Security teams at airports, prisons and large events need to find out who is flying a drone near their site. Fixed receivers are blocked by buildings and trees. These teams want an enterprise quadcopter that lifts a radio direction finder above the obstacles and looks along the bearing with a stabilised camera.

One person takes the aircraft from a vehicle, readies it, and changes batteries and payload by hand, often in gloves and in rain. It stands on rough ground with the payload fitted. The direction finder looks forward and down, and the aircraft's own structure must not block its view. Other payloads will follow, so power and data must reach them without loose plugs. The buyer's chargers and spares are for 23.7 V packs.

| Need | Target or limit |
|---|---|
| Yearly volume | 500 |
| Flying mass with batteries, direction finder and camera | 6.63 kg at most |
| Payload under the nose, direction finder and camera included | 1.8 kg |
| Hover time | 32 min |
| Supply and mean hover power | 23.7 V, 890 W at most |
| Peak thrust that each rotor gives and its arm bears | 37 N |
| Folded for transport, payload off, blades not counted | 500 x 300 x 300 mm at most |
| Radio bands | 2.4 to 2.5 and 5.15 to 5.85 GHz |
| Camera view | straight down to 25° above level; 40° to each side |
| Battery and payload change | by hand, without tools |
| Sealing | IP55 |
| Air temperature | -20 to 50 °C |

# The design

**What the aircraft must carry**

1. **Loads.** At 6.63 kg each rotor hovers on 6.63 x 9.81 / 4 = 16.3 N. With the full 1.8 kg payload I expect about 8 kg, or 78 N, against a peak of 4 x 37 = 148 N. The peak thrust bends a front arm at its fold with 37 N x 0.293 m = 10.8 N m. A landing on one foot at 2 g gives about 160 N.

**Rotors that hover on 890 W and still fit**

2. **Propellers of 482 mm.** Ideal hover power is T^1.5 / √(2ρA), or 98 W a rotor. With a figure of merit of 0.68 and 85 % in motor and drive, four take 680 W; the electronics add about 50 W. Propellers of 381 mm would need 860 + 50 W and miss the limit. Propellers of 508 mm would touch, as front and rear shafts stand about 506 mm apart. The chosen size leaves about 24 mm between tips.

3. **Direct drive.** A 290 rpm/V outrunner gives 0.033 N m per ampere: 0.55 N m at its rated 17 A and 1.0 at 31 A. Peak thrust needs 337 W / 0.68 / 576 rad/s = 0.86 N m. A gearbox would add mass and wear for torque that the motor already has. Two 696 bearings carry each 6 mm shaft.

**Four arms that fold past each other**

4. **High front arms, low rear arms.** Rigid arms lose at once: the front motors stand 718 mm apart. Arms at one height would collide, since both folded tubes lie about 100 mm from the centreline. I put the front pivots at 212 mm and the rear ones at 100 mm. Front propellers hang below their motors and rear ones stand above. This leaves open sky over the front pods for the positioning antennas, and room under the rear pods for legs.

5. **Tubes and folds.** The arms are 22 x 20 mm carbon tubes. Where a front tube leaves its root, 37 N x 253 mm over 331 mm³ gives 28 MPa. The roots are 7075 aluminium and turn on 6 mm pins in plastic bushes. A sprung cone enters a notch set 0.4° past the stop, so it wedges the arm onto that stop, open or folded. A button frees it.

6. **A metal frame inside a plastic skin.** Over a 31 mm high hinge block, 10.8 N m is a couple of about 350 N, too much to hang on a 2 mm plastic wall. Two 7.94 mm spars join the front blocks, with longerons running back to the deck. A 4.76 mm plate joins the rear blocks under the batteries.

**A payload that comes off without tools**

7. **Bayonet coupling.** Pull a plunger, turn the ring 60° and the payload drops free. Sixteen spring contacts carry supply and data. Screws with a separate plug would need a tool and leave a lead hanging. Four silicone dampers isolate the coupling, and two keeper screws catch it before a damper can pull out.

8. **Direction finder.** Four dual-band patches sit behind a plastic radome, tilted 45° forward and down. The front propeller discs stay about 120 mm or more from the centreline, clear of the 112 mm wide panel. The gimbal's underside, at 130 mm, lies above the radome's top at 114 mm, and the legs stand aft. The patches are 44 mm apart. Half a wavelength at 5.85 GHz is 26 mm, but 25 mm patches would then nearly touch. That leaves bearings ambiguous beyond about 35° off axis in the upper band, and the horizon ahead lies at 45°. The patches must move to about 36 mm apart; their coupling there has to be worked out.

9. **Camera.** Three hollow-shaft motors turn it, with the wires inside. Each holds 0.025 N m, which is 100 g at 25 mm out of balance. Four soft balls of 1.5 N/mm under about 215 g give 26 to 27 Hz, against 60 Hz from the hovering rotors.

**Energy, heat and water**

10. **Two packs.** Each holds 237 Wh. One 60 A connector could not pass the 120 A peak; two can only if they share it evenly, which unequally charged packs don't. The split has to be worked out, and the drives' peak limited to suit. Either alone carries the 38 A of hover. Ideal diodes keep a full pack from charging an empty one.

11. **Drives in the pods.** Each drive board sheds its heat through a soft pad into an aluminium lid in the rotor's airflow. Drives in the fuselage would add their heat to the computer's and send three heavy phase wires through each fold. A front arm can draw 14.8 A in hover with full payload; its AWG16 pair ends in a 30 A XT60 plug, as a 15 A plug would have no reserve. The bundle passes behind the hinge barrel, and its slack lies in the body.

12. **Filtered air.** The computer needs a fan. Air enters through water-repellent foam behind the chest grille and leaves through a mesh. The top cover has foam gaskets, and exposed boards are varnished.

**Making 500 a year**

- Body, covers, fairings and radome: moulded PC-ABS. The number justifies moulds, and plastic lets radar and radio through. Walls need draft and even thickness; cross holes are formed by slides or drilled in jigs.
- Pods, legs, deck, grille and blades: moulded PA6-GF30 for stiffness.
- Hinge blocks, roots, hubs and coupling: milled or turned aluminium, for true bores without casting tools.
- Flat frame members: laser-cut plate, most of them then drilled in jigs. The front spars are milled.
- Gimbal arms: sintered PA12, because their closed wire channels cannot be pulled from a mould.
- Pins, shafts and blade pivots: turned stainless steel.
- Bought: packs, motor kits, tubes, bearings, computer, radio, receiver, cameras, radars, gimbal motors, fan and screws.

**Building and servicing it**

1. Fit grille, tail frame, deck with boards, and front frame into the body.
2. Build each motor and arm on the bench. Draw the wires through the tube and solder the drive before it enters the pod. Pin the arm into its block and plug it in from above; only the rear arms' antenna leads plug into the radio from below.
3. Hang the coupling on its dampers, then close tail, nose, top and belly.
4. Build gimbal and panel on their bracket and lock them into the bayonet.
5. Fit batteries, latches and propellers.

For service, the top cover opens on ten screws. Its seams use gaskets, and the sealant elsewhere can be cut.

**Check against the brief**

| Target | Verdict |
|---|---|
| 500 a year | Met by the chosen processes |
| 6.63 kg | Missed: about 7.0 kg estimated, plus 0.15 kg of wire; frame, pod lids and blade pivots are the places to save. They must be lightened as far as the 37 N, the landing, the pull of the spinning blades and the drives' heat allow, and the buyer asked whether he accepts what is left of the 0.52 kg excess |
| 1.8 kg payload | Lift is enough; continuous running to be tested. The nose is heavy: about 23 N on each front rotor needs 0.53 of the rated 0.55 N m |
| 32 min | To be tested: 474 Wh / 890 W = 32 min, with no landing reserve. At 810 W, 32 min leaves 474 - 432 = 42 Wh, about 3 min of hover. When that is left, the flight controller must fly the aircraft back and land it by itself; flights must show that 42 Wh is enough, or mass and power must fall further |
| 23.7 V | Met: both packs are 23.7 V. Whether the buyer's chargers and spares fit their blade sockets has to be asked |
| 890 W | To be tested; about 810 W expected at the heavier mass |
| 37 N a rotor | Motor torque is enough; whether the packs can feed all four rotors at this thrust at once depends on how they share the current. The whole arm and frame to be load-tested |
| Folded size | Met: about 440 x 270 x 250 mm |
| Radio bands | Covered by the antennas; in the upper band, bearings beyond about 35° off axis are ambiguous, and only those beyond about 45° once the patches stand closer |
| Camera view | Met by the axes of the zoom and wide lenses: -90 to +30°, and 45° to each side. Straight down and turned 40°, the mount begins about 15° beside them; how much picture stays clear has to be worked out. Missed straight down by the thermal camera and rangefinder, whose view the gimbal's own mount partly covers. The camera head must sit further ahead of that mount; how far has to be worked out, and whether the yaw motor still holds it when the aircraft banks |
| Changes by hand | Met without tools: sprung latches and bayonet. The 11 mm plunger knob in gloves, and wet contacts, are still to be tried |
| IP55 | To be tested, above all at filter, mesh and the belly cover, which has drain holes and no gasket; it must first get a gasket and shielded drains |
| -20 to 50 °C | To be tested; the packs have heaters, but 50 °C is only 10 °C below their cut-out, so their warming in hover has to be worked out |

One more trade-off: the diodes return no braking energy to the packs, so the drives let the rotors coast when the supply rises to 27 V; steadiness in gusts must then be flight-tested. And the need to stand on rough ground with the payload fitted is missed: the direction finder hangs only about 28 mm above level ground, so stones or tufts can touch it. The belly and rear legs must therefore grow, by at most 300 - 250 = 50 mm to keep the folded height; tipping, and the legs' strength in the 160 N landing, have to be worked out anew. So has a second catch in the coupling: once the ring is open only the hand holds the payload, and with legs 50 mm longer it could fall 78 mm instead of 28.

The model that follows has none of these: the lighter parts, the closer patches, the camera head further ahead, the belly gasket and shielded drains, the limit on the drives' peak, the longer legs and the second catch. The patches, the camera head, the belly's sealing, the peak limit, the legs with their catch and the proof of the landing reserve hold up its release, and so does the mass until the buyer has answered.

design.py (build123d, millimetres) builds the pieces and their assembly, and ends with product, the parts list, where each made piece names the folder of its shop programs. Its other words: bodies: what moves as one, the first standing still; joins: how the copies of a body hold; joints: a tree, each at 0 in the pose drawn; stops: copies that meet at the end of a range; springs: their two ends; order: each copy with the way it comes from, and how far; show: about six seconds of the product at work; yearly: how many are made in a year; spec: the ratings, loads, sizes and flows of such a product; drives: what moves each axis; tools: tool points with their payload; balances: it walks, flies, swims or balances; harnesses: wires and cables with their ends, holds and runs, cut to length. Part 1 of 5:

FILE: design.py
"""STA100: a folding quadcopter that carries a radio direction-finding panel and a nose gimbal.

The nose points to -x and the aircraft's left is -y. Sizes and places are in aircraft coordinates, with the fuselage level;
STANCE sets the whole down on its four feet.
"""
import math
from functools import cache

from build123d import *


# ---------------------------------------------------------------- general
WALL, DRAFT, DEEP_DRAFT = 2.0, 1.0, 0.55
SHUT_OFF = 3.5  # the lean of an edge along which the halves of a mould shut on each other
INSIDE_R, RIB_R = WALL / 2, 0.6  # where two moulded walls meet, and at the root of a rib
SIDES = (-1, 1)  # left, right
PILOT, PASS, BOSS = 1.8, 2.5, 5.0  # for 2.2 thread-forming screws
BIG_PILOT, BIG_PASS, BIG_BOSS = 2.3, 3.2, 6.0  # for 2.9 thread-forming screws
M2_PASS, M25_PASS, M3_PASS, M4_PASS = 2.4, 2.7, 3.4, 4.5
M3_SINK, M4_SINK = 6.8, 9.1  # countersinks for ISO 10642
NOSE_UP, SETTLE = 1.8, 2.6  # how the aircraft rests on the ground

# ---------------------------------------------------------------- fuselage
HALF, CHINE, SEAM = 54.5, 87, 208
NOSE_X, TAIL_X, SILL_X, SILL_Z = -224, 108, 122, 96
CHIN, KNEE, THROAT, LIP = (-99, CHINE), (-106, 131), (-155, 195), (NOSE_X, 210)  # the underside, in x and z
SEAM_RISE_X, NOSE_SEAM = -120, 225
CHEEK_X, CHIN_HALF = -71, 41
NOSE_CHAMFER = (11, 7)
FLOOR = CHINE + WALL
WINDOW = [(-55, 152), (19, 157), (28, 145), (9, 112), (-39, 112), (-62, 141)]
CHEST_OPENING = [(34, 97), (42, 131), (43, 200)]  # y and z
NOSE_OPENING = [(-201, 30), (-193, 38), (-150, 42.5)]
PORTS_X, PORT_Z, FLAP, PORT_HOLE, FLAP_SEAT, FLAP_STUD = (-57, -19, 11), 191, (26, 14), (13.5, 8), 0.8, 10
COVER_SCREWS_X, COVER_SCREW_Z, SCALLOP = (-38, 35, 94), 195, 0.8
DECK_SCREWS_X, DECK_SCREW_Z = (-46, 17), 179
NOSE_SCREWS = [(-208, 43, 214), (-157, 47.5, 205)]  # x, y and the height of the head's seat
NOSE_CAP_SCREWS = [(-218, 14, 210.7)]
GRILLE_SCREWS = [(-176, 46, 208), (-88, 26, 95)]
GUSSETS, GUSSET_OUT, LEDGE_Y, LEDGE_T = [(-143, 11), (-132, 19), (-123, 19), (-115, 19)], 12, 70, 2.5
RAILS, RIB_T, FLOOR_HOLE = [(-50, 6, 118), (-69, 43, 50), (112, 43, 118)], 1.2, (16, 30, 3, (-61, 0))
COLLAR_X, COLLAR_ROWS = (-157, -147), [(199, 53.4), (203, 57.6), (226, 57), (230, 49.5)]  # ahead of each shoulder: height, and half width there
LIMITER, FINGER_NOTCH = (4.5, 7.5, 0.5), (99, 153, 174)  # the sleeve in each ledge, its flange and that flange's thickness; x, foot and top of the notch
FLOOR_TIES, TIE_SLOT = [(0, 28), (-58, 30)], (5, 2, 0.6)  # bridges for cable ties
TAB_Y, POST_Y = (50.8, 52.2), 45.3  # the top cover's tabs and the deck's posts behind them
# Top cover: x, height of the shoulder, half width of the crown, height of the crown.
COVER_ROWS = [(-226, 231, 44, 240), (-190, 229, 42, 243), (-150, 227, 39, 244.5), (-100, 227, 38, 245),
              (-50, 225, 39, 244), (5, 223, 40, 240.5), (60, 220, 40, 235), (110, 217, 41, 229)]
DIMPLES = [(-218, 31), (-153, 31)]
STROBE, POWER_BUTTON, BUTTON_OVAL = (5, 0, 241.5), (40, 0, 237.5), (10, 18)
NOSE_TIP, NOSE_CAMERA = -238, (-234, 44, 224)
TAIL_FACE, TAIL_TIP, TAIL_FOOT, TAIL_STEP = 123, 134, 176, 196
TAIL_CAMERA, TAIL_SCREW = (135, 42, 210), (44, 185)
SIDE_CAMERAS, SIDE_CAMERA_RISE = [(-58, 52, 229), (79, 51.5, 222)], 40
FAIRING_PEGS, FAIRING_WALL, SEAM_GAP = [(72, 128), (88, 172)], 1.6, 0.5  # the gap holds the top cover's gasket
# Belly cover.
KEEL = [(CHIN[0], CHIN_HALF), (CHEEK_X, HALF), (70, HALF)]
KEEL_Z, KEEL_INSET, WING_Z, WING_INSET = 71, 22, 74.5, 9
WING = [(43.4, 53), (85, 98.5), (99, 98.5), (123.5, 82)]
BELLY_SCREWS, WING_SCREWS = [(-93, 36), (-57, 43), (-15, 43), (30, 43)], [(73, 45), (102, 78)]
BELLY_STUDS = [(-44, 51, 81.5), (19, 51, 81.5), (-28, 33, 68.5), (42, 33, 68.5)]
BELLY_CAMERAS, BELLY_LAMP, BELLY_OVAL = [(-50, 0, 68.5), (90, 0, 71)], (15, 0, 72), (5, 46, 23)
SENSOR_WINDOW, SENSOR_X, FILM_T = (22, 17, 7.5), -4, 0.5
SKID_AT, SKID_TOP, SKID_FOOT, SKID_H, SKID_SCREW = (93, 61), (33, 25), (26, 19), 16, 6
LEG_TOP, LEG_FOOT, LEG_SECTION, LEG_SCREW = (-76, 34, 80), (-86, 72.5, 3.5), (26, 19), 8.8
FOOT_SECTION, PAD_T, LEG_WALL = (18, 15), 2.5, 2.2
LEG_PANEL, WING_SEAM = (10, 8, 0.4), (79, 0.7, 0.4)  # the panel's width, distance from the top and depth; the seam's x, width and depth
BOW_WALL, BOW_END, DRAINS = 3.2, -61, [(42, 14)]  # the thicker wall that takes the landing load, and the drain holes

# ---------------------------------------------------------------- inside the fuselage
BATTERY, BATTERY_X, BATTERY_Y, BATTERY_Z = (200, 50, 76.8), -77, 25.9, 98
BATTERY_SOCKET_Z, BATTERY_SOCKET, BLADE_H = 148, (9, 28, 11), 8
CONNECTOR, CONNECTOR_SEAL = (31, 14), (39, 22, 3)
BAY_KEY, KEY_GROOVE = (40, 2, 3), (4, 3)  # length, width and depth of the rib that turns a wrongly held pack away; width and depth of the pack's groove
LINER, LINER_AT, RAIL_Z = (196, 49, 3), (21, 26.5), BATTERY_Z - FILM_T
DECK_Z, DECK_HALF, DECK_END, BULKHEAD_X, BULKHEAD_FOOT = 175.6, 52.1, TAIL_X - 0.2, -79.6, 98
BAY_CORNER = 0.8  # between roof and bulkhead, as large as the packs' front edge allows
POWER_BOARD, POWER_X, POWER_Z, POWER_HOLES = (94, 58), -84, 147, (42, 24)
MAIN_BOARD, MAIN_AT, MAIN_HOLES = (98, 92), (-23, -5, 187.8), (44, 34)
COMPUTER, COMPUTER_AT, COMPUTER_HOLES = (66, 84), (66, 0, 183), (29, 38)
SINK, SINK_BASE, SINK_FINS, SINK_FIN, SINK_Z, SINK_HOLES = (50, 46, 20), 3, 9, 1.4, 8, (20, 19.5)
BOARD_T, BOARD_HOLE = 1.6, 2.7
FAN, FAN_T, FAN_PITCH, FAN_AT = 30, 10, 24, (114, 0, 206)
FINS_W, DUCT_WALL, DUCT_PLAY, DUCT_MOUTH, DUCT_LIP, DUCT_GAP = 32, 1.1, 0.3, 29, 1.5, 0.5  # the mouth passes the fan's screws, and ends a gap short of its frame
AIR_OUTLETS = [(-1.6, 26), (2.3, 25.5), (6.2, 22.5), (10.1, 15.5)]  # height above the fan's axis, and width
RADAR, SIDE_RADAR, TOP_RADAR = (16, 11, 4.2), (-10, 45, 220), (-30, 0, 239.5)
RADIO, RADIO_X, RADIO_SCREWS = (36, 44, 5), -22, [(-34, -8), (-10, 8)]
RADIO_PLATE, RADIO_PLATE_T, RADIO_PLATE_SCREWS = (-42, 73), 2.28, [(66, 13)]
LONGERON_Y, LONGERON_T, LONGERON_FOOT, LONGERON_SCREWS, LONGERON_TAP = 47.6, 4.76, (46, 200), (201, 217.5), 8
LEG_SPAR_T, LEG_SPAR_FOOT, LEG_SPAR_RIBS = 4.76, 76.4, [(-79.4, -77.8), (-72.6, -71)]
FLIGHT_SENSOR, FLIGHT_SENSOR_AT, FLIGHT_SENSOR_SCREW, FLIGHT_SENSOR_EAR = (22, 20, 9), (-172, 0, 235.8), 14, 1.6
INLET_FILTER, FILTER_DOWN, OUTLET_MESH, SHOULDER_SEAL, SEAL_BORE = (88, 82, 3), 37, (27.7, 0.5, 120.5), (33, 41), 8.5
CAMERA_D, CAMERA_RIM, CAMERA_L, CAMERA_SOCKET, RADAR_SOCKET = 11, 14, 10.5, (2.5, 0, -8.6), (8, 0, 2.3)
CAMERA_KEY, FENCE_H = 1.5, 1.5  # the rib that clocks a camera, and the fences that place a radar
COMPUTER_PORTS = dict(supply=(-25, 7.5, 5.9, 5), link=(-6, 16.4, 4.4, 3.1), panel=(20, 8.4, 2.6, 6.6))  # y, and the mouth's width, height and depth
COMPUTER_PORT_X, COMPUTER_PORT_Z, RADIO_PORTS, RECEIVER_PORT_Z = -29.5, 8.5, [(-14, 18), (-14, 12.5)], -16
LATCH_Z, LATCH_W, LATCH_T, LATCH_PLAY, LATCH_TRAVEL, LATCH_OFFSET = 185, 22, 2.8, 0.4, 5, 5  # screw and spring stand either side of the middle
LATCH_TIP, LATCH_TOP, LATCH_SEAT, LATCH_RAMP, LATCH_REACH = -14.7, 5.5, -7.5, 30, 9  # heights count from the screw

# ---------------------------------------------------------------- sockets on the boards and their pins
VOLTS, BATTERY_BLADES, BLADE_SLOT = 23.7, (9, 3), (8, 1)
TRUNK = [*["+12V"] * 2, *["+5V"] * 3, *["GND"] * 4, "+5V_FLIGHT", "SDA1", "SCL1", "SDA2", "SCL2", "WAKE"]
BUS, SENSOR_BUS = ["+5V_AUX", "CANH", "CANL", "GND"], ["+5V_SENSOR", "CANH_SENSOR", "CANL_SENSOR", "GND"]
GIMBAL_BUS, RADIO_LINK = ["+12V_GIMBAL", "CANH", "CANL", "GND", "CAM_P", "CAM_N"], ["+5V_RADIO", "RADIO_N", "RADIO_P", "GND"]
COMPUTER_LINK = ["CAM_P", "CAM_N", "RADIO_P", "RADIO_N", "GND", "LINK_RX", "LINK_TX", "GND", "USB2_P", "USB2_N", "USB3_P", "USB3_N"]
MAIN_PLUGS = {"J1": ("trunk", (-45.3, -19.4), TRUNK), "J2": ("radio", (-45.3, -2.9), RADIO_LINK), "J3": ("belly radar", (-45.3, 6.7), BUS),
              "J4": ("gimbal", (-45.3, 24.7), GIMBAL_BUS), "J5": ("belly lamp", (-45.3, 15.1), ["+12V_LAMPS", "BELLY"]), "J6": ("nose radar", (-32, 36), BUS),
              "J7": ("left radar", (-22, 36), BUS), "J8": ("right radar", (-12, 36), BUS), "J9": ("top radar", (-12, 24), BUS),
              "J10": ("strobe", (10, 3), ["+12V_LAMPS", "STROBE"]), "J11": ("power button", (30, 14), ["WAKE", "GND"]), "J12": ("tail radar", (33, 36), BUS),
              "J13": ("fan", (43, 24), ["+5V_AUX", "FAN"]), "J14": ("computer", (38, -3), COMPUTER_LINK), "J15": ("flight sensor", (-34, 5), SENSOR_BUS),
              **{f"J{15 + n}": (f"rotor {n}", (-34, y), [f"M{n}", "GND"]) for n, y in enumerate((-5, 15, -14, 24), 1)}}
GNSS_SOCKET, LAMP_PADS, ANTENNA_FEEDS, ANTENNA_SUPPLY = (6, 25), (-6.4, 0), (28, 41), (0, 41)
POWER_PLUGS = dict(front=(13, 19), rear=(30.5, 19), trunk=(0, 3), computer=(0, 23))
DRIVE_PADS = dict(supply=(19, 0), motor=(-0.7, 0), command=(-20.3, 8.6), lamp=(7, -20))

# ---------------------------------------------------------------- arms
# Pivot, heading from the y axis, offset of the tube from the pivot, reach, dihedral, step of the root, fold, side of the root's rivet.
FRONT = dict(pivot=(-127, 95, 212), sweep=-24, offset=9, reach=293, dihedral=3, step=18, fold=115, rivet=1)
REAR = dict(pivot=(92, 87, 100), sweep=35, offset=13, reach=248, dihedral=0, step=12, fold=125, rivet=-1)
MOTOR_CANT = 6.5
TUBE_D, TUBE_BORE, SOCKET_D = 22, 20, 25.4 * 7 / 8
BUNG_BORE, BUNG_L = 5.8, 5
RIVET_D, RIVET_HOLE, RIVET_IN, POD_MOUTH = 2.4, 2.5, 10, 25.2  # a rivet in each bonded socket sets the motor's cant and pins the tube
ROOT_W, ROOT_H, ROOT_END, BARREL_R, LUG_T, LUG_R, LUG_SIDE, WIRE_WAY = 25, 19.9, 40, 7.7, 4, 10.5, 11, 10
CLEVIS_GAP, CLEVIS_T = 22, 4.5
CLEVIS_H = CLEVIS_GAP + 2 * CLEVIS_T
PIN_D, BUSH_D, CLIP_D, CLIP_GROOVE = 6, 8, 5, (-CLEVIS_H - 0.1, -CLEVIS_H - 0.9)  # for a DIN 6799 clip
LOCK_R, LOCK_ANGLE, LOCK_STEM, LOCK_TRAVEL = 13, 212, 4.5, 4.6  # about the pivot, from the tube's direction
LOCK_CONE, LOCK_TAPER, SLEEVE_FIT = 8.7, 8, 10  # the cone's small end; sized for a knock of 30 N on the pod
LOCK_SEAT, LOCK_LEAD = 8.85, 0.4  # each notch is offset by this angle, so that the cone wedges the arm onto its stop
LOCK_RESERVE = (CLEVIS_GAP - ROOT_H) / 2  # the cone can rise so much further, for tolerance and wear
SLEEVE_D, SLEEVE_H, SLEEVE_BORE, BUTTON_D, BUTTON_BORE, BUTTON_TOP, BUTTON_TAP = 12, 10, 9.5, 9, 6.6, 35, 6.1
SPRING_D, SPRING_WIRE, SPRING_FITTED, SPRING_FREE, SPRING_SEAT = 6, 0.5, 10.5, 14, 1
PLUNGER_L, PLUNGER_NECK = LOCK_RESERVE + CLEVIS_T + SPRING_SEAT + SPRING_FITTED, 2.3
WEB_ANGLE, WEB_T, SHOULDER_IN, SHOULDER_BACK = 13, 3.6, 45, 24
SPARS_X, SPAR_T, SPAR_END, SPAR_SCREW = (-10.5, 17), 7.94, 24, 31  # from the front pivot
SPAR_FACES = (-CLEVIS_GAP / 2, CLEVIS_GAP / 2 - 0.08)  # a spar seats on the shoulder's lower plate, and its screw draws the upper one down
LONGERON_X = FRONT["pivot"][0] + SPARS_X[1] + SPAR_T / 2
CLEVIS = [(48, 54.7, 0.5), (87, 96, 8), (98, 96, 8)]
CLEVIS_POCKET, CLEVIS_CORNER, CLEVIS_BACK, CLEVIS_SCREW, CLEVIS_TAP = (79, 104, 116, 65.5), 3.3, 121, (59, 3.2, 5), 10
CLEVIS_BOLTS, TAIL_SPAR_SCREWS, TAIL_SPAR_T = [(66.5, 60), (74, 68), (110, 60)], [(62, 48), (110, 48)], 4.76
TAIL_SPAR_Z, CLEVIS_TOP = REAR["pivot"][2] - CLEVIS_H / 2, REAR["pivot"][2] + CLEVIS_H / 2
POD_D, POD_L, POD_RIM, POD_ARM_Z, POD_FLOOR, POD_SOCKET = 57, 39, 60, -22, 3, 54
POD_BOSS_R, CAP_D, CAP_H, CAP_RIM, CAP_LIP, GNSS_H = 24.2, 40, 27, 3, 1.5, 18
LAMP_FRAME, LAMP_WINDOW, LAMP_FACE, LENS_D, LENS_L, LAMP_BOARD = (20, 29), (14, 22), 31, 10, 6, (17, 13)
CAP_RELIEF, CAP_RELIEF_H = (CAP_D - 2.2, CAP_D + 0.2), 0.6  # a ring groove under the cap's rim takes its gate's stub and spare glue
REAR_FOOT, REAR_LEG_TOP, REAR_LEG_LEAN = (7, 0, -70), (30, 22), 5
REAR_LEG_L = -REAR_FOOT[2] - CAP_RIM
DRIVE_D, DRIVE_Z, DRIVE_SCREWS = 51, -35, [(0, 21.5), (0, -21.5)]
DRIVE_PAD, DRIVE_PAD_X, COAX_HOLE, COAX_X = (8, 35, 1.4), -8.5, 5, REAR_FOOT[0] + REAR_LEG_LEAN
REAR_LEG_SCREWS, LID_SCREW_SEAT, LID_SINK, CAP_SEAT = [(0.3, 0), (22, 0)], (4.8, 1.6), 5.8, (2, 8)

# ---------------------------------------------------------------- motors and propellers
MOTOR_D, MOTOR_H, BASE_H, MOTOR_PCD, MOTOR_PILOT = 57, 28, 7, 30, 19
STATOR_D, STATOR_BORE, STATOR_Z, STATOR_H, SLOTS, POLES = 49, 20, 9, 12, 24, 28
AIR_GAP, MAGNET_T, MAGNET_GAP, RING_D = 0.3, 1.2, 1, 55
STATOR_YOKE_D, TOOTH_W, TOOTH_TIP, SLOT_MOUTH = 28, 2, 1, 1.5
COIL, END_TURNS = [(14.5, 1.7), (23, 2.8)], 1.7  # radius and half width at each end of a coil
SHAFT_D, SHAFT_TAP, BEARING, BEARINGS_Z = 6, 7, (6, 15, 5), (2, 16)  # 696 bearings
PRELOAD_WASHER, BEARING_FLOAT = (12, 14.8, 0.8), 0.02
SPACER_BORE, SPACER_D, SHAFT_WASHER = 6.1, 8.5, (3.2, 8, 0.8)
LEAD_HOLE, LEAD_AT, BASE_GROOVE, BASE_FLOOR, BELL_RECESS, BELL_ROOF = 7.8, (22.4, 0), (38, 54), 3, (26, 53), 2.5
GROMMET_L = POD_FLOOR + BASE_FLOOR + 0.5
BELL_GROOVES, BELL_GROOVE_D = [(23.4, 24.2), (25.2, 26)], 56.2
VENTS, VENT_Z, VENT_H, VENT_CUTTER, VENT_DEPTH = 6, 3.8, 1.6, 40, 3.8
HUB_D, HUB_H, HUB_W, HUB_BORE, HUB_SCREW, HUB_SINK, BLADE_PIVOT = 26, 9, 15, 9, 9, (6, 4), 15
EYE_R, EYE_T, WASHER_T, CLAMP_T, CLAMP_HOLE, CLAMP_WAIST = 10.5, 6, 1, 3.42, 4.1, 10
PIVOT_D, PIVOT_SEAT, BLADE_WASHER_D, BLADE_SPRING_T = 7, 2.5, 14, 0.5
PIVOT_H = EYE_T + 2 * WASHER_T + BLADE_SPRING_T
# Blade of the 19 inch propeller: radius, leading edge, trailing edge, thickness, pitch angle.
BLADE_ROWS = [(19, 8, -8, 5.4, 0), (27, 8.5, -8.5, 5.2, 5), (38, 11, -15, 4.8, 15), (50, 14, -26, 4.3, 20), (64, 15, -30, 4.0, 20),
              (90, 14.5, -28, 3.7, 16), (125, 13, -24, 3.2, 12), (160, 11.5, -20, 2.7, 10), (195, 10, -16, 2.2, 8),
              (218, 8.5, -14, 1.9, 7), (231, 3, -14, 1.6, 7), (241, -9, -15, 1.2, 7)]
BLADE_EDGE = 0.8

# ---------------------------------------------------------------- payload
GRILLE_T, GRILLE_TOP = 2.0, 208
DAMPER, SMALL_DAMPER = dict(ball=15, height=14, neck=7, head=12), dict(ball=10, height=7, neck=5, head=7.5)
PLATE_T, PLATE_HALF, PLATE_BEND_R, PLATE_SLOPE, PLATE_NOSE = 1.9, 33.5, 2, 92, 19
PLATE_WINDOWS = [(29, 50, 50), (72, 26, 34)]
DAMPER_Y, DAMPER_DOWN = 26, 66
COUPLING_X, COUPLING_D, COUPLING_BORE, COUPLING_PCD = -186, 48, 15, 22
COUPLING_Z, COUPLING_FLANGE, RING_Z, RING_PLAY, KEY_D = 181.8, 5.2, (-4.6, 6.7), (0.1, 0.05), 2
BAYONET_D, BAYONET_FLAT, BAYONET_T, BAYONET_TURN, PLUG_D, SOCKET_NECK = 40, 17.2, 2.5, 60, 34, 32
SPIGOT, SPIGOT_SEAL, SPIGOT_GROOVE, PLUG_DEPTH = (30, 5), (27, 1.5), (27.6, -1.8, -3.8), 9
INDEX_ANGLE, INDEX_THREAD, INDEX_PIN, INDEX_TRAVEL, INDEX_TIP, INDEX_TRACK = 75, 5, 2.5, 2.8, 18.7, (3.2, 4.3)
CONTACT_FLANGE, CONTACT_PEG, COUPLING_KEY = (27, 1.5), (-10, 0), (18.1, 165)  # the dowel's radius and angle
KEEPER_PCD, KEEPER_HOLE, KEEPER_BOSS, KEEPER_PASS = 24.6, 7.2, (10.4, 2.5), 4.3  # ISO 273 fine leaves the screw's shoulder a seat
BRACKET_X, BRACKET_HALF, BRACKET_Z, BRACKET_H, BRACKET_WALL = (-216, -146), 37, 163.5, 13, 2.5
PANEL, PANEL_FACE, PANEL_TILT = (122, 112, 55), (-186, 0, 64), 45
PANEL_CHAMFER, PANEL_CORNER, RADOME_H, PANEL_BACK, PANEL_WALL = 7, 8, 9, 45.5, 3
PANEL_FINS, PANEL_FIN_PITCH, PANEL_FIN, PANEL_FIN_GAP, PANEL_WELL = 9, 12, 2.4, 20, 8
ANTENNA_BOARD, ANTENNA_SCREWS, ANTENNA_Z, GASKET_T = (104, 96), (42, 40), 8, 0.8
PATCH, PATCH_AT, PATCH_FEED, PATCH_PIN = (25, 4), 22, -5, 0.8  # side and thickness; place; the feed pin's offset and diameter
PANEL_SCREWS, PANEL_SCREW_SEAT, PANEL_PORT, RECEIVER, RECEIVER_SCREWS = (52.5, 47.5), 21.5, 30, (90, 52, 26), (12, 42)
SCREW_SEAL, PORT_SEAL, PORT_GLAND = (3.6, 7.5, 1), (12, 1.5), (14.5, 2.2)
PORT_LEAD, PORT_LEAD_ANGLE = 1, 20  # the O-ring's lead-in, to ISO 3601-2; tumbling rounds its edges
LATTICE_Y, LATTICE_T, LATTICE_TAP = 30, 6.35, 7.2
LATTICE_TOP_SCREWS, LATTICE_PANEL_SCREWS = (-170, -158), (24, 46)
YAW_X, YAW_Z, GIMBAL_Z = -247, 138, 188  # so far ahead of the nose and below it that the yoke swings clear
ROLL_FACE, PITCH_X, YAW_CAP_H = YAW_X + 3, YAW_X - 30, 7
STOP_LUG, STOP_SWING = (3, 1.5), 50  # the lugs that keep an unpowered gimbal from wringing its wires
GIMBAL_MOTOR_D, GIMBAL_MOTOR_H, GIMBAL_BORE, GIMBAL_SCREW, CUP_D = 23, 11, 6, 8, 27
YOKE_Y, YOKE_T, YOKE_H, YOKE_HUB, YOKE_CORNER = (-32, 32), 6.5, 12, 24, 10
CHAMBER, CHAMBER_D, PITCH_BEARING = 6.5, 21, (3, 7, 3)
HEAD_Y, HEAD_SPLIT, HEAD_CORNER, THERMAL_WINDOW = (-26.5, 23.5), -13, 3.5, (20, 13)
HEAD_WALL, HEAD_CHEEK, HEAD_ROOMS = 1.2, 3, [(7, -22.8, 19.8), (11.5, -20, 15.8), (15.5, -15.5, 11.3)]  # floor, foot and top of each step of the hollow
HEAD_SCREWS, HEAD_SCREW_HOLES = [(-9, -16), (-9, 14)], [(3.3, 1.6), (1.8, HEAD_CHEEK)]
CORE_BACK, CORE_GAP, DRIVER_HOLE, PITCH_SEAT = 11, 3.5, 4.4, HEAD_Y[1] + 0.5 - GIMBAL_MOTOR_H
BROW, BARREL_L = 3.5, 3.5
HEAD = [(-15, 21), (9, 21, 7), (17, 12, 7), (17, -16, 5), (10, -24, 5), (-15, -24)]  # x and z about the pitch axis
HEAD_LENSES = [(-12.5, 7, 17), (11.5, 6, 10)]  # y, z and diameter of the zoom and wide cameras
HEAD_WINDOWS = [(-13.5, -15, 11), (6.5, -14.5, 13)]  # the thermal camera and the rangefinder
LENS_PLAY = 0.6  # across each of the face's four holes; the sealant that bonds the core fills it
GIMBAL_EARS = [(-255, 22, 135), (-216, 22, 148)]  # x, y and the height of the carrier's face
CARRIER_SCREWS, CARRIER_T, YAW_PLATE_T, EAR_R = (-208, 9), 5.5, 4, 6.5
YAW_WELL_D, YAW_WELL_Z, GIMBAL_SAG, SAG_END, SAG_MOUTH = CUP_D + 3, YAW_Z - 4, 2.5, YAW_X + 5, 20  # the yaw motor's cup and screws sink freely on the dampers


# ================================================================ sketches and features that many pieces share
def tan(degrees):
    return math.tan(math.radians(degrees))


def polar(radius, degrees):
    return radius * math.cos(math.radians(degrees)), radius * math.sin(math.radians(degrees))


def both(points):
    """Each point on the left and on the right."""
    return [(p[0], s * p[1], *p[2:]) for p in points for s in SIDES]


def corners(x, y):
    return both([(-x, y), (x, y)])


def whole(half):
    """An outline from its right half."""
    return [*[(p[0], -p[1], *p[2:]) for p in half], *half[::-1]]


def outline(points, radius=0):
    """A polygon; a point's third number is the radius of its corner."""
    with BuildSketch() as sketch:
        with BuildLine():
            Polyline(*[tuple(p[:2]) for p in points], close=True)
        make_face()
        for p in points:
            if r := (p[2] if len(p) > 2 else radius):
                fillet(sketch.vertices().sort_by_distance((*p[:2], 0))[0], r)
    return sketch.face()


def inset(points, by):
    """The polygon with each side moved inward; by is one size, or one for each side."""
    spots = [Vector(*p[:2]) for p in points]
    sides = [(b - a).normalized() for a, b in zip(spots, spots[1:] + spots[:1])]
    turn = math.copysign(1, sum(a.cross(b).Z for a, b in zip(spots, spots[1:] + spots[:1])))
    by = by if isinstance(by, list) else [by] * len(spots)
    moved = [p + (sides[i] * by[i - 1] - sides[i - 1] * by[i]) * (turn / sides[i - 1].cross(sides[i]).Z) for i, p in enumerate(spots)]
    return [(m.X, m.Y, *p[2:]) for m, p in zip(moved, points)]


def rounded(width, height, radius, at=(0, 0)):
    return outline([(at[0] + i * width / 2, at[1] + j * height / 2) for i, j in ((-1, -1), (1, -1), (1, 1), (-1, 1))], radius)


def across_both(right, radius=0):
    """A section from the (y, z) corners of its right half."""
    return outline([*right, *[(-p[0], *p[1:]) for p in right[::-1]]], radius)


def level(z):
    return Plane.XY.offset(z)


def station(x):
    """Sketch coordinates are y and z."""
    return Plane.YZ.offset(x)


def flank(y):
    """Sketch coordinates are x and z."""
    return Plane.XZ.offset(-y)


def prism(face, plane, start, end):
    """The sketch extruded between two levels, stations or flanks."""
    return Solid.extrude(plane(start) * face, plane(end).origin - plane(start).origin)


def lofted(plane, sections, ruled=True):
    """A loft through (place, sketch) pairs."""
    return Solid.make_loft([(plane(place) * face).outer_wire() for place, face in sections], ruled)


def block(x, y, z):
    return prism(outline([(x[0], y[0]), (x[1], y[0]), (x[1], y[1]), (x[0], y[1])]), level, *z)


def rib(x, y, tip, root):
    """An upright rib with draft: x and y are its extent at the tip."""
    top = [(x[0], y[0]), (x[1], y[0]), (x[1], y[1]), (x[0], y[1])]
    return lofted(level, [(tip, outline(top)), (root, outline(inset(top, -abs(tip - root) * tan(DEEP_DRAFT))))])


def peg(at, way, diameter, length, draft=0.0):
    """A boss or a hole from a point along a way; draft widens it as it goes."""
    plane = Plane(Vector(at), z_dir=Vector(way))
    if draft:
        return Solid.make_cone(diameter / 2, diameter / 2 + length * tan(draft), length, plane)
    return Solid.make_cylinder(diameter / 2, length, plane)


def countersink(at, way, diameter):
    return peg(at, way, diameter, diameter / 2 - 0.5, -45)


def turned(profile):
    """A revolve of (diameter, z) corners about z."""
    return Solid.revolve(Plane.XZ * outline([(p[0] / 2, *p[1:]) for p in profile]), 360, Axis.Z)


def cut(shapes):
    add(shapes, mode=Mode.SUBTRACT)


def on_level(edges, *heights):
    """The edges that lie wholly at one of these heights."""
    return [edge for edge in edges if any(all(abs((edge @ t).Z - z) < 0.01 for t in (0, 0.5, 1)) for z in heights)]


def facing(at, way, x_dir=None):
    """A place whose z points along way."""
    return Plane(Vector(at), x_dir=x_dir, z_dir=Vector(way)).location


def point(place, *xyz):
    return [round(v, 3) for v in (place * Pos(*xyz)).position]


def way(place, *xyz):
    return [round(v, 6) for v in (place * Pos(*xyz)).position - place.position]


UP, DOWN, FORE, AFT, LEFT, RIGHT = (0, 0, 1), (0, 0, -1), (-1, 0, 0), (1, 0, 0), (0, -1, 0), (0, 1, 0)


# ================================================================ where the sub-assemblies lie
def lock_spot(sizes, folded=0.0):
    """Where the lock's plunger stands on a root that is folded by this angle."""
    x, y = polar(LOCK_R, LOCK_ANGLE - folded)
    return x, sizes["offset"] + y


class Arm:
    """The frames of one arm: hinge, tube, pod (z toward the propeller) and rotor."""

    def __init__(self, name, sizes, side, rotor_angle):
        self.name, self.sizes, self.side, self.front = name, sizes, side, sizes is FRONT
        self.hand = -side if self.front else side  # +1: it folds, and its rotor turns, anticlockwise from above
        x, y, z = sizes["pivot"]
        self.hinge = Pos(x, side * y, z) * Rot(side * sizes["dihedral"], 0, 0)
        self.on_hinge = Rot(0, 0, side * (90 - sizes["sweep"])) * Pos(0, -self.hand * sizes["offset"], 0)
        self.tube = self.hinge * self.on_hinge
        self.root = self.tube * Rot(90 - 90 * self.hand, 0, 0)
        self.lock = self.hinge * Pos(*self.plan(*lock_spot(sizes)))
        self.pod = self.tube * Pos(sizes["reach"], 0, 0) * Rot(self.hand * MOTOR_CANT + 180 * self.front, 0, 0) * Pos(0, 0, -POD_ARM_Z)
        self.rotor_angle = rotor_angle
        self.rotor = self.pod * Rot(0, 0, rotor_angle)
        self.drive = self.pod * Pos(0, 0, DRIVE_Z) * Rot(180, 0, 0)
        self.lamp = self.pod * facing((LAMP_FACE - 1, 0, POD_ARM_Z), AFT, RIGHT)

    def plan(self, along, across, folded=0):
        """A point of the root in the hinge's plan; across counts toward the pivot."""
        return tuple(point(Rot(0, 0, self.hand * folded) * self.on_hinge, along, self.hand * across, 0)[:2])


ARMS = [Arm("front left", FRONT, -1, 60), Arm("front right", FRONT, 1, 25), Arm("rear left", REAR, -1, 165), Arm("rear right", REAR, 1, 55)]
FRONT_ARMS, REAR_ARMS = ARMS[:2], ARMS[2:]
STANCE = Pos(0, 0, -SETTLE) * Rot(0, NOSE_UP, 0)
CHEST_ANGLE = math.degrees(math.atan2(THROAT[1] - KNEE[1], KNEE[0] - THROAT[0]))
PLATE_Z = GRILLE_TOP - DAMPER["height"]
PANEL_AT = Pos(*PANEL_FACE) * Rot(0, PANEL_TILT, 0) * Rot(0, 0, 180)  # x up the slope, z from the face to the fins
POWER_AT = facing((POWER_X, 0, POWER_Z), FORE, LEFT)
POD_RIVET = facing((RIVET_IN - POD_SOCKET, 0, POD_ARM_Z - POD_MOUTH / 2), DOWN)
HEAD_AT = Pos(PITCH_X, 0, GIMBAL_Z)
COUPLING_AT = Pos(COUPLING_X, 0, COUPLING_Z)
GIMBAL_MOTORS = [facing((YAW_X, 0, YAW_Z), UP, RIGHT),
                 facing((ROLL_FACE + GIMBAL_MOTOR_H, 0, GIMBAL_Z), FORE, RIGHT),
                 facing((PITCH_X, HEAD_Y[1] + 0.5, GIMBAL_Z), LEFT, UP)]


def chest_x(z, ahead=0.0):
    """Where a plane that lies parallel to the chest, so far ahead of it, passes the height z."""
    return KNEE[0] - (z - KNEE[1]) / tan(CHEST_ANGLE) - ahead / math.sin(math.radians(CHEST_ANGLE))


PLATE_KNEE = (chest_x(PLATE_Z, DAMPER["height"] - WALL), 0, PLATE_Z)
SLOPE_AT = Pos(*PLATE_KNEE) * Rot(0, CHEST_ANGLE, 0)  # on the damper plate: x down the slope, z toward the chest


def side_camera(x, y, z):
    out, up = polar(1, SIDE_CAMERA_RISE)
    return facing((x, y, z), (0, math.copysign(out, y), up), AFT if x < 0 else FORE)


def camera_key(place, depth):
    """The notch for the rib on a camera's barrel."""
    return place * peg((-CAMERA_D / 2, 0, 0), DOWN, CAMERA_KEY + 0.1, depth)


def radar_fences(place):
    """Two ribs between which a radar is bonded."""
    return [place * rib((-6, 6), sorted((s * (RADAR[1] / 2 + 0.15), s * (RADAR[1] / 2 + 1.15))), FENCE_H, -1) for s in SIDES]


CAMERA_PLACES = [*[facing(at, FORE, (0, -at[1], 0)) for at in both([NOSE_CAMERA])], *[side_camera(*at) for at in both(SIDE_CAMERAS)],
                 *[facing(at, AFT, DOWN) for at in both([TAIL_CAMERA])], *[facing(at, DOWN, FORE) for at in BELLY_CAMERAS]]
RADAR_PLACES = [facing((NOSE_TIP + WALL, 0, 226.8), AFT, RIGHT), *[facing(at, (0, -at[1], 0), FORE) for at in both([SIDE_RADAR])], facing(TOP_RADAR, DOWN, FORE),
                facing((TAIL_FACE - WALL, 0, 184.8), FORE, RIGHT), facing((SENSOR_X - 2, 0, KEEL_Z + WALL), UP, FORE)]
LATCHES = [facing((TAIL_FACE, s * BATTERY_Y, LATCH_Z), AFT, RIGHT) for s in SIDES]


def belly_leg_at(side):
    """Origin at the leg's lower end, z up along it."""
    top, foot = (Vector(x, side * y, z) for x, y, z in (LEG_TOP, LEG_FOOT))
    along = (top - foot).normalized()
    return facing(foot + along * PAD_T, along, Vector(RIGHT).cross(along))


LEG_L = math.dist(LEG_TOP, LEG_FOOT) - PAD_T
LEG_SEATS = [(-LEG_SCREW, 0, LEG_L + 1.7), (LEG_SCREW, 0, LEG_L - 1)]  # under the heads of a belly leg's screws
LEG_SPAR_AT = facing((LEG_TOP[0], 0, LEG_TOP[2]), (LEG_TOP[2] - LEG_FOOT[2], 0, LEG_FOOT[0] - LEG_TOP[0]), RIGHT)  # in the plane of both belly legs


# ================================================================ fuselage
@cache
def hull(wall=0.0):
    """The main body's skin; with a wall, the room inside it, which is open above and at both ends."""
    past = 30 * bool(wall)
    profile = [(SILL_X, CHINE), CHIN, KNEE, THROAT, LIP, (NOSE_X, 250), (SILL_X, 250)]
    across = [(HALF - wall + (z - SEAM) * tan(DEEP_DRAFT) * bool(wall), z) for z in (60, 290)]
    slope = (LIP[1] - THROAT[1]) / (THROAT[0] - LIP[0])
    wide, high = NOSE_CHAMFER
    bilge = [(x, THROAT[1] + (THROAT[0] - x) * slope + 1.2 * wall - 0.3) for x in (-270, -110)]
    bilge = [(x, across_both([(HALF - wide, z, 14), (HALF + 0.3 - wall, z + high, 9), (HALF + 0.3, 300)])) for x, z in bilge]
    nose = prism(outline([(chest_x(150, -wall), 150), (chest_x(260, -wall), 260), (-260, 260), (-260, 150)]), flank, -80, 80)
    with BuildPart() as skin:
        add(prism(outline(inset(profile, [wall] * 4 + [-past] * 3)), flank, -60, 60) & prism(across_both(across), station, -300, 200))
        cut(nose - lofted(station, bilge))
        for s in SIDES:  # the cheeks run from the knee to the chine
            a, b, c = Vector(CHEEK_X, s * HALF, CHINE), Vector(KNEE[0], s * HALF, KNEE[1]), Vector(CHIN[0], s * CHIN_HALF, CHINE)
            cheek = Plane(a, z_dir=(c - a).cross(b - a) * s).offset(-wall)
            cut(peg(cheek.origin, cheek.z_dir, 170, 40))
        if wall == WALL:
            fillet([edge for edge in skin.edges() if edge.bounding_box().max.Z < SEAM and abs(edge.center().Y) > 1 or on_level([edge], FLOOR)], INSIDE_R)
        if not wall:
            cut([prism(above_seam(), flank, -60, 60), block((TAIL_X, 200), (-60, 60), (SILL_Z, 260))])
    return skin.part


def above_seam(gap=0.0):
    return Pos(0, gap) * outline([(NOSE_X - 20, NOSE_SEAM), (NOSE_X, NOSE_SEAM), (SEAM_RISE_X, SEAM), (200, SEAM), (200, 300), (NOSE_X - 20, 300)])


def shoulder_notch(arm):
    """The gap in the body and the top cover through which a shoulder passes."""
    low, high = (rounded(2 * SHOULDER_BACK - 3.4 + grow, 26, 0, (1.9, arm.side * (12.5 - SHOULDER_IN))) for grow in (0, CLEVIS_H * tan(SHUT_OFF)))
    return arm.hinge * lofted(level, [(-CLEVIS_H / 2, low), (0, high), (CLEVIS_H / 2 + 0.4, low)])


def collars():
    """The raised bands ahead of the shoulders, across the seam."""
    x0, x1 = COLLAR_X
    return [lofted(level, [(z, outline([(x0 - 1 + (z - SEAM) / 50, s * 47), (x0 + 4 + (z - SEAM) / 50, s * y), (x1, s * y), (x1, s * 47)])) for z, y in COLLAR_ROWS]) for s in SIDES]


def finger_notch(s):
    x, low, high = FINGER_NOTCH
    return lofted(flank, [(s * y, rounded(30 + grow, high - low + grow, 3, (x + 15, (low + high) / 2))) for y, grow in ((HALF - 3.3, 0), (HALF + 12, 0.5))])


def shoulder_ledge(arm):
    """The ledge under a shoulder, and its gussets."""
    s, seat = arm.side, arm.hinge * Pos(0, 0, -CLEVIS_H / 2)
    top, root = point(seat, 0, -s * SPAR_SCREW, -1.5)[2], HALF - 0.5

    def plan(x, rows):
        """A taper about x, from its y and width at the root and at the tip."""
        return outline([(x + side * wide / 2, s * y) for side in SIDES for y, wide in rows[::side]])
    ledge = plan(1.5, [(y - FRONT["pivot"][1], 2 * SHOULDER_BACK - 3 - less) for y, less in ((HALF - 1, 0), (LEDGE_Y, 1))])
    parts = [seat * prism(ledge, level, 0, -LEDGE_T) & block((NOSE_X, 0), (-LEDGE_Y, LEDGE_Y), (CHINE, SEAM))]
    for x, deep in GUSSETS:
        web = outline([(s * (root + out), top - down) for out, down in ((0, 0), (0, deep), (4, 7), (GUSSET_OUT, 1.6), (GUSSET_OUT, 0))])
        parts.append(prism(web, station, x - 2, x + 2) & prism(plan(x, [(root, 2), (root + 15, 1)]), level, CHINE, SEAM))
    return parts


def ledge_holes():
    return [peg(point(arm.hinge, x, -arm.side * SPAR_SCREW, 0.2 - CLEVIS_H / 2), DOWN, LIMITER[0] + 0.2, LEDGE_T + 0.4, -DRAFT) for arm in FRONT_ARMS for x in SPARS_X]


def side_openings(s):
    """Battery window, wire way from the rear hinge, seats of the side screws and, on the left, the ports."""
    skin, inward = s * HALF, (0, -s, 0)
    holes = [lofted(flank, [(s * (HALF - deep), outline(inset(WINDOW, -flare), r)) for deep, flare, r in ((3.2, 0, 2), (1.4, 0.1, 2), (-0.1, 5, 4))]),
             prism(rounded(CLEVIS_POCKET[1] - CLEVIS_POCKET[0], 15, 2, (sum(CLEVIS_POCKET[:2]) / 2, FLOOR + 7.7)), flank, s * (HALF - 3.8), s * 60),
             peg((CLEVIS_SCREW[0], skin, REAR["pivot"][2]), inward, 3, 3.3)]  # for an M2 heat-set insert
    holes += [finger_notch(s), *[peg((x, skin, z), inward, 3.1, 3.3, -DEEP_DRAFT) for x, z in FAIRING_PEGS]]
    for x in COVER_SCREWS_X:
        scallop = [(-2.8, -2.8, 2.6), (2.8, -2.8, 2.6), (2.8, 2, 3), (0, 9, 0.6), (-2.8, 2, 3)]
        holes += [prism(Pos(x, COVER_SCREW_Z) * outline(scallop), flank, s * (HALF - SCALLOP), s * 60), peg((x, skin, COVER_SCREW_Z), inward, PASS, 3)]
    holes += [peg((x, skin, DECK_SCREW_Z), inward, d, deep) for x in DECK_SCREWS_X for d, deep in ((4.8, SCALLOP), (PASS, 3))]
    for x in PORTS_X * (s < 0):  # each passes the body of a USB-C plug
        holes += [prism(rounded(FLAP[0] + 0.6, FLAP[1] + 0.6, 3.3, (x, PORT_Z)), flank, FLAP_SEAT - HALF, -60), prism(rounded(*PORT_HOLE, 3, (x, PORT_Z)), flank, 3 - HALF, -60),
                  peg((x + FLAP_STUD, skin, PORT_Z), inward, 2, 3)]
    return holes


def chest_opening():
    return prism(across_both(CHEST_OPENING), station, THROAT[0] + 3, CHIN[0] + 4)


def nose_opening():
    return prism(outline(whole(NOSE_OPENING)), level, THROAT[1] - 9, SEAM + 4)


def body_wells():
    """The holes that enter the body from below."""
    wells = [peg((x, y, CHINE - 0.5), UP, PILOT, RAIL_Z - CHINE - 1, -DEEP_DRAFT) for x, y in both(BELLY_SCREWS) + RADIO_SCREWS]
    return wells + [peg(at, DOWN, 4.8, 14, DRAFT) for at in both(NOSE_SCREWS + NOSE_CAP_SCREWS)]

def make_main_body():
    """An open tub: the packs lie in its rear half, and the chest opens onto the payload."""
    with BuildPart() as body:
        add(hull() + [collar - prism(above_seam(), flank, -60, 60) for collar in collars()] - hull(WALL))
        cut([chest_opening(), nose_opening(),
             *[prism(hole, level, CHINE - 1, FLOOR + 1) for hole in (rounded(*FLOOR_HOLE), *[rounded(*TIE_SLOT, (x, y + 3.6 * s)) for x, y in both(FLOOR_TIES) for s in SIDES])]])
        # Battery rails, their divider, the channel for the leg spar and the screw bosses
        rails = [rib((start, end), (y - RIB_T / 2, y + RIB_T / 2), RAIL_Z, FLOOR - 0.5) for start, y, end in both(RAILS)]
        rails += [rib((RAILS[0][0], TAIL_X), (-0.5, 0.5), BATTERY_Z + 4, FLOOR - 0.5)]
        add(rails)
        fillet(on_level(body.edges(Select.LAST).sort_by_distance((200, 100, 300)), FLOOR), RIB_R)
        channel = [rib(x, (-22, 22), CHINE - 2.5, CHINE + 0.5) for x in LEG_SPAR_RIBS]
        bosses = [peg((x, y, RAIL_Z), DOWN, BOSS, RAIL_Z - FLOOR + 0.5, DRAFT) for x, y in both(BELLY_SCREWS) + RADIO_SCREWS]
        bosses += [peg((x, y, TAIL_SPAR_Z), UP, 7, CHINE - TAIL_SPAR_Z + 0.5, DRAFT) for x, y in both(TAIL_SPAR_SCREWS)]
        bosses += [peg((x, y, TAIL_SPAR_Z + RADIO_PLATE_T), UP, 7, 1, DRAFT) for x, y in RADIO_SCREWS]
        bosses += [peg(at, DOWN, BOSS, 14, DRAFT) & hull(WALL / 2) for at in both(GRILLE_SCREWS)]
        bosses += [peg((x, y, z + WALL), DOWN, 7.4, 14, DRAFT) & hull(WALL / 2) for x, y, z in both(NOSE_SCREWS + NOSE_CAP_SCREWS)]
        add([*channel, *bosses])
        for arm in FRONT_ARMS:
            tub, ledge, underside = body.part, shoulder_ledge(arm), Plane(arm.hinge).offset(-CLEVIS_H / 2 - LEDGE_T)
            add(ledge)
            fillet([edge for edge in new_edges(tub, *ledge, combined=body.part) if underside.to_local_coords(edge.center()).Z < 0.1], RIB_R)
        cut([*map(shoulder_notch, FRONT_ARMS), *ledge_holes(), *side_openings(-1), *side_openings(1), *body_wells(),
             *[peg((x, y, TAIL_SPAR_Z), UP, M3_PASS, 5, DRAFT) for x, y in both(TAIL_SPAR_SCREWS)], *[peg(at, UP, PASS, WALL) for at in both(NOSE_SCREWS + NOSE_CAP_SCREWS)],
             *[peg(at, DOWN, PILOT, 5.2, -DEEP_DRAFT) for at in both(GRILLE_SCREWS)]])
    return body.part


def cover_section(row, wall):
    x, shoulder, crown_half, crown = row
    seam = SEAM + max(0, (x - SEAM_RISE_X) * (NOSE_SEAM - SEAM) / (NOSE_X - SEAM_RISE_X))
    half = [(HALF + (seam - 190) * tan(2), 190, 0), (HALF - (shoulder - seam) * tan(2), shoulder, 9 - wall), (crown_half, crown - 2, 16 - wall)]
    return outline(inset([*half, (0, crown + 0.3, 200), *[(-y, z, r) for y, z, r in half[::-1]]], wall))


@cache
def canopy(wall=0.0):
    """The top cover's skin, or the room under it; both run on past the seams."""
    return lofted(station, [(row[0], cover_section(row, wall)) for row in COVER_ROWS], ruled=False)


def cover_room(gap=0.0):
    """The room above the seam and between nose cap and tail cover, less a gap all round."""
    return prism(above_seam(gap), flank, -70, 70) & block((NOSE_X + gap, TAIL_X - gap), (-70, 70), (180, 260))


def make_cover_gasket(x):
    """A length of foam tape round the top cover's rim, from one shoulder to the other, drawn as it is squeezed"""
    with BuildPart() as gasket:
        add((cover_room() - cover_room(SEAM_GAP)) & block(x, (-70, 70), (180, 260)) & canopy())
        cut(canopy(WALL))
    return gasket.part


def flight_sensor_screws():
    x, y, z = FLIGHT_SENSOR_AT
    return [(x, y + s * FLIGHT_SENSOR_SCREW, z) for s in SIDES]


def make_top_cover(drilled=True):
    """It carries four cameras, three radars, the flight sensors, the strobe and the power button; six tabs and four bosses take its screws."""
    with BuildPart() as cover:
        add(canopy())
        for at in both(SIDE_CAMERAS):
            add(side_camera(*at) * turned([(0, 0), (CAMERA_RIM + 2, 0), (CAMERA_RIM + 7, -4.3), (CAMERA_RIM + 7, -8), (0, -8)]))
        add([peg(STROBE, DOWN, 17, 2.5, 45), *collars()])
        cut(canopy(WALL))
        add(cover_room(SEAM_GAP), mode=Mode.INTERSECT)
        cut([shoulder_notch(arm) for arm in FRONT_ARMS])
        inside = [peg((x, y, z + WALL), UP, BOSS, 40, DEEP_DRAFT) for x, y, z in both(NOSE_SCREWS)]
        inside += [rib((x - 5, x + 5), sorted((s * TAB_Y[0], s * TAB_Y[1])), COVER_SCREW_Z - 4, SEAM + SEAM_GAP) for x in COVER_SCREWS_X for s in SIDES]
        inside += [rib((x - 5.5, x + 5.5), sorted((s * (TAB_Y[0] - 0.3), s * HALF)), SEAM + SEAM_GAP, 240) for x in COVER_SCREWS_X for s in SIDES]
        inside += [rib((SIDE_RADAR[0] - 9, SIDE_RADAR[0] + 9), sorted((s * (SIDE_RADAR[1] + 0.13), s * (SIDE_RADAR[1] + RIB_T))), SIDE_RADAR[2] - 8, 245) for s in SIDES]
        inside += [rib((TOP_RADAR[0] - 9, TOP_RADAR[0] + 9), (-9, 9), TOP_RADAR[2], 250)]
        inside += [rib((SIDE_RADAR[0] + dx - 0.5, SIDE_RADAR[0] + dx + 0.5), sorted((s * (SIDE_RADAR[1] - FENCE_H), s * (SIDE_RADAR[1] + 1))), SIDE_RADAR[2] + dz, 245)
                   for dx, dz in ((-6, RADAR[1] / 2), (RADAR[0] / 2 + 0.7, -4)) for s in SIDES]
        inside += [peg(at, UP, BOSS, 10, DRAFT) for at in flight_sensor_screws()]
        add([*[feature & canopy(WALL / 2) for feature in inside], *radar_fences(RADAR_PLACES[3])])
        cut([peg(at, UP, PILOT, 5.3, -DEEP_DRAFT) for at in flight_sensor_screws()])
        dimples = [canopy().find_intersection_points(Axis((x, y, 260), DOWN))[0][0] for x, y in both(DIMPLES)]
        cut([prism(rounded(*BUTTON_OVAL, 4.9, POWER_BUTTON[:2]), level, 230, 245),
             *[peg((x, y, z + WALL), UP, PILOT, 9, -DEEP_DRAFT) for x, y, z in both(NOSE_SCREWS)], *[peg(at - Vector(0, 0, 0.6), UP, 3.5, 2, 30) for at in dimples]])
        if drilled:
            cut([peg(STROBE, DOWN, LENS_D + 0.1, 6), *[hole for at in CAMERA_PLACES[2:6] for hole in (at * peg((0, 0, 1), DOWN, CAMERA_D + 0.1, 9), camera_key(at, 8))],
                 *[peg((x, -60, COVER_SCREW_Z), RIGHT, PASS, 120) for x in COVER_SCREWS_X]])
    return cover.part


def nose_skin(wall=0.0):
    def section(half, low, high, r):
        right = [(half - NOSE_CHAMFER[0], low), (half, low + (high - low) * 0.23), (half, low + (high - low) * 0.7), (half - 10, high)]
        return outline(inset([*right, *[(-y, z) for y, z in right[::-1]]], wall), r)
    rows = [(NOSE_X + wall, HALF, LIP[1], 239.3, 5), (-231, 51, 212.5, 238.5, 5), (-235 + wall / 2, 44, 215.5, 237, 4), (NOSE_TIP + wall, 33, 219, 234.5, 3)]
    return lofted(station, [(x, section(*rest)) for x, *rest in rows], ruled=False)


def camera_boss(place, height, foot):
    """A round boss that ends in a raised rim round the lens."""
    return place * turned([(0, -height), (foot, -height), (foot - 2, -1.6, 1.5), (CAMERA_RIM + 3, -1), (CAMERA_RIM + 2, 0), (0, 0)])


def make_nose_cap(drilled=True):
    with BuildPart() as cap:
        add(nose_skin())
        add([camera_boss(facing(at, FORE), NOSE_X - at[0], 24) for at in both([NOSE_CAMERA])])
        cut(nose_skin(WALL))
        for at in both([NOSE_CAMERA]):
            add(peg(Vector(at) + (3, 0, 0), FORE, 19, 6, DRAFT) & nose_skin(WALL / 2))
            cut([peg(at, FORE, CAMERA_RIM + 0.5, 5, 30), peg(at, AFT, CAMERA_D + 0.1, 3), peg(Vector(at) + (3, 0, 0), AFT, 16, 10, DRAFT)])
        cut([camera_key(at, 3) for at in CAMERA_PLACES[:2]])
        add(radar_fences(RADAR_PLACES[0]))
        # Two lugs reach into the body and take screws from below
        for x, y, z in both(NOSE_CAP_SCREWS):
            add(lofted(station, [(at, rounded(4.6 + grow, 4.6 + grow, 0, (y, z + WALL + 2.36))) for at, grow in ((x + 3, 0), (NOSE_TIP, 0.44))])
                & (nose_skin(WALL / 2) + block((NOSE_X, x + 3), (y - 4, y + 4), (z, z + 9))))
            if drilled:
                cut(peg((x, y, z), UP, PILOT, 8))
    return cap.part


def tail_skin(wall=0.0):
    def section(half, low, shoulder, crown):
        right = [(half, low, 3), (half - 0.3, shoulder, 8 - wall), (half - 13.5, crown, 14 - wall)]
        return outline(inset([*right, *[(-y, z, r) for y, z, r in right[::-1]]], wall))
    with BuildPart() as skin:
        add(lofted(station, [(TAIL_X - wall, section(HALF, TAIL_FOOT, 217, 228.5)), (TAIL_FACE - 2, section(53.5, TAIL_FOOT + 0.3, 215, 225.5)),
                             (TAIL_TIP - wall, section(51, TAIL_FOOT + 0.6, 211.5, 220.5))]))
        cut(prism(outline([(TAIL_FACE - wall, 170), (TAIL_FACE - wall, TAIL_STEP + wall / 2), (TAIL_TIP + 5 - wall, TAIL_STEP + 8 + wall / 2), (TAIL_TIP + 5, 170)]), flank, -60, 60))
    return skin.part


def tail_wells():
    return [peg((TAIL_X + WALL, s * TAIL_SCREW[0], TAIL_SCREW[1]), AFT, 5, 20, DRAFT) for s in SIDES]


def make_tail_cover():
    x, _, z = FAN_AT
    with BuildPart() as cover:
        add(tail_skin())
        add([camera_boss(facing(at, AFT), 11, 20) for at in both([TAIL_CAMERA])])
        room = tail_skin(WALL)
        cut(room.fillet(INSIDE_R, room.faces().filter_by(lambda face: face.normal_at().X > 0.4).edges()))
        cut([peg(at, FORE, CAMERA_D + 0.1, 6, DEEP_DRAFT) for at in both([TAIL_CAMERA])])
        cut([camera_key(at, 6) for at in CAMERA_PLACES[6:8]])
        # The fan's duct with its outlet, fan bosses, latch guides and screw wells
        add((peg(FAN_AT, AFT, FAN, 20, DRAFT) - peg(FAN_AT, AFT, FAN - 2, 20, -DRAFT)) & tail_skin(WALL / 2))
        cut([prism(rounded(wide, 2.6, 1.2, (0, z + up)), station, TAIL_TIP - 3, TAIL_TIP + 1) for up, wide in AIR_OUTLETS])
        for dy, dz in corners(FAN_PITCH / 2, FAN_PITCH / 2):
            add(peg((x, dy, z + dz), AFT, BOSS, 20, DEEP_DRAFT) & tail_skin(WALL / 2))
            cut(peg((x, dy, z + dz), AFT, PILOT, 7, -DEEP_DRAFT))
        for latch in LATCHES:
            lug = LATCH_SEAT + SPRING_FITTED
            add([latch * rib(sorted((s * (LATCH_W / 2 + 0.2), s * (LATCH_W / 2 + 1.6))), (TAIL_FOOT + 1 - LATCH_Z, LATCH_TOP + 3.5), LATCH_T, -1) for s in SIDES])
            add([latch * peg((LATCH_OFFSET, 0, -8), UP, 8, 7, DRAFT), latch * rib((-LATCH_OFFSET - 2.8, 2.8 - LATCH_OFFSET), (lug, lug + WALL), SPRING_D, -1)])
            cut(latch * peg((LATCH_OFFSET, 0, 0), DOWN, 4.04, 8, -DEEP_DRAFT))  # for an M3 heat-set insert
        for s in SIDES:
            well = (TAIL_X, s * TAIL_SCREW[0], TAIL_SCREW[1])
            add(peg(well, AFT, 7.6, TAIL_FACE - TAIL_X - 1, DRAFT))
            cut(peg(well, AFT, PASS, WALL))
        roots = cover.edges().filter_by(GeomType.CIRCLE).filter_by_position(Axis.X, TAIL_FACE - WALL - 0.01, TAIL_FACE - WALL + 0.01)
        fillet(roots.filter_by(lambda edge: edge.length > 2 * BOSS and not BOSS < edge.radius < FAN / 2), RIB_R)  # the mesh's seat in the duct stays square
        cut(tail_wells())
    return cover.part


@cache
def belly_skin(wall=0.0):
    """The keel and the wings under the rear hinges; with a wall, the room inside them."""
    keel = [(CHINE + wall, wall), (CHINE - 1.5 + wall / 2, wall + 0.05), (KEEL_Z + wall, KEEL_INSET + wall / 3)]
    wing = [(CHINE + wall, wall), (CHINE - 4.5 + wall / 2, wall + 0.1), (WING_Z + wall, WING_INSET + wall / 2)]
    with BuildPart() as skin:
        for plan, rows, corner in ((KEEL, keel, 0), (WING, wing, 4)):
            pan = lofted(level, [(z, outline(inset(whole(plan), by), corner)) for z, by in rows])
            add(pan.fillet(INSIDE_R, on_level(pan.edges(), *[z for z, _ in rows[1:]])) if wall >= WALL else pan)
    return skin.part


def belly_screws():
    """The top of each screw well in the belly cover, and its clearance hole."""
    return [((x, y, CHINE), PASS) for x, y in both(BELLY_SCREWS)] + [((x, y, TAIL_SPAR_Z - TAIL_SPAR_T), 2.8) for x, y in both(WING_SCREWS)]


def belly_wells():
    x, long, wide = BELLY_OVAL
    oval = lofted(level, [(z, rounded(long - less, wide - less, (wide - less) / 2 - 0.1, (x, 0))) for z, less in ((KEEL_Z, 0), (BELLY_LAMP[2], 4))])
    return [oval, *[peg((x, y, z - WALL), DOWN, 5.2, 16, DRAFT) for (x, y, z), _ in belly_screws()], *[peg(at, UP, 1.6, 2, -DRAFT) for at in both(BELLY_STUDS)]]


def leg_holes():
    """Mouth, way and diameter of the holes for the belly legs' screws."""
    return [(point(leg, *seat), way(leg, *DOWN), BIG_PASS) for leg in map(belly_leg_at, SIDES) for seat in LEG_SEATS]


def leg_slots():
    """The openings for the leg spar's prongs, and for the antenna leads beside them."""
    return [lofted(level, [(z, rounded(9.6 + grow, 13.4 + grow, 1, (LEG_TOP[0] - 0.5, s * (LEG_TOP[1] + 2)))) for z, grow in ((KEEL_Z, 0), (CHINE, 0.5))]) for s in SIDES]
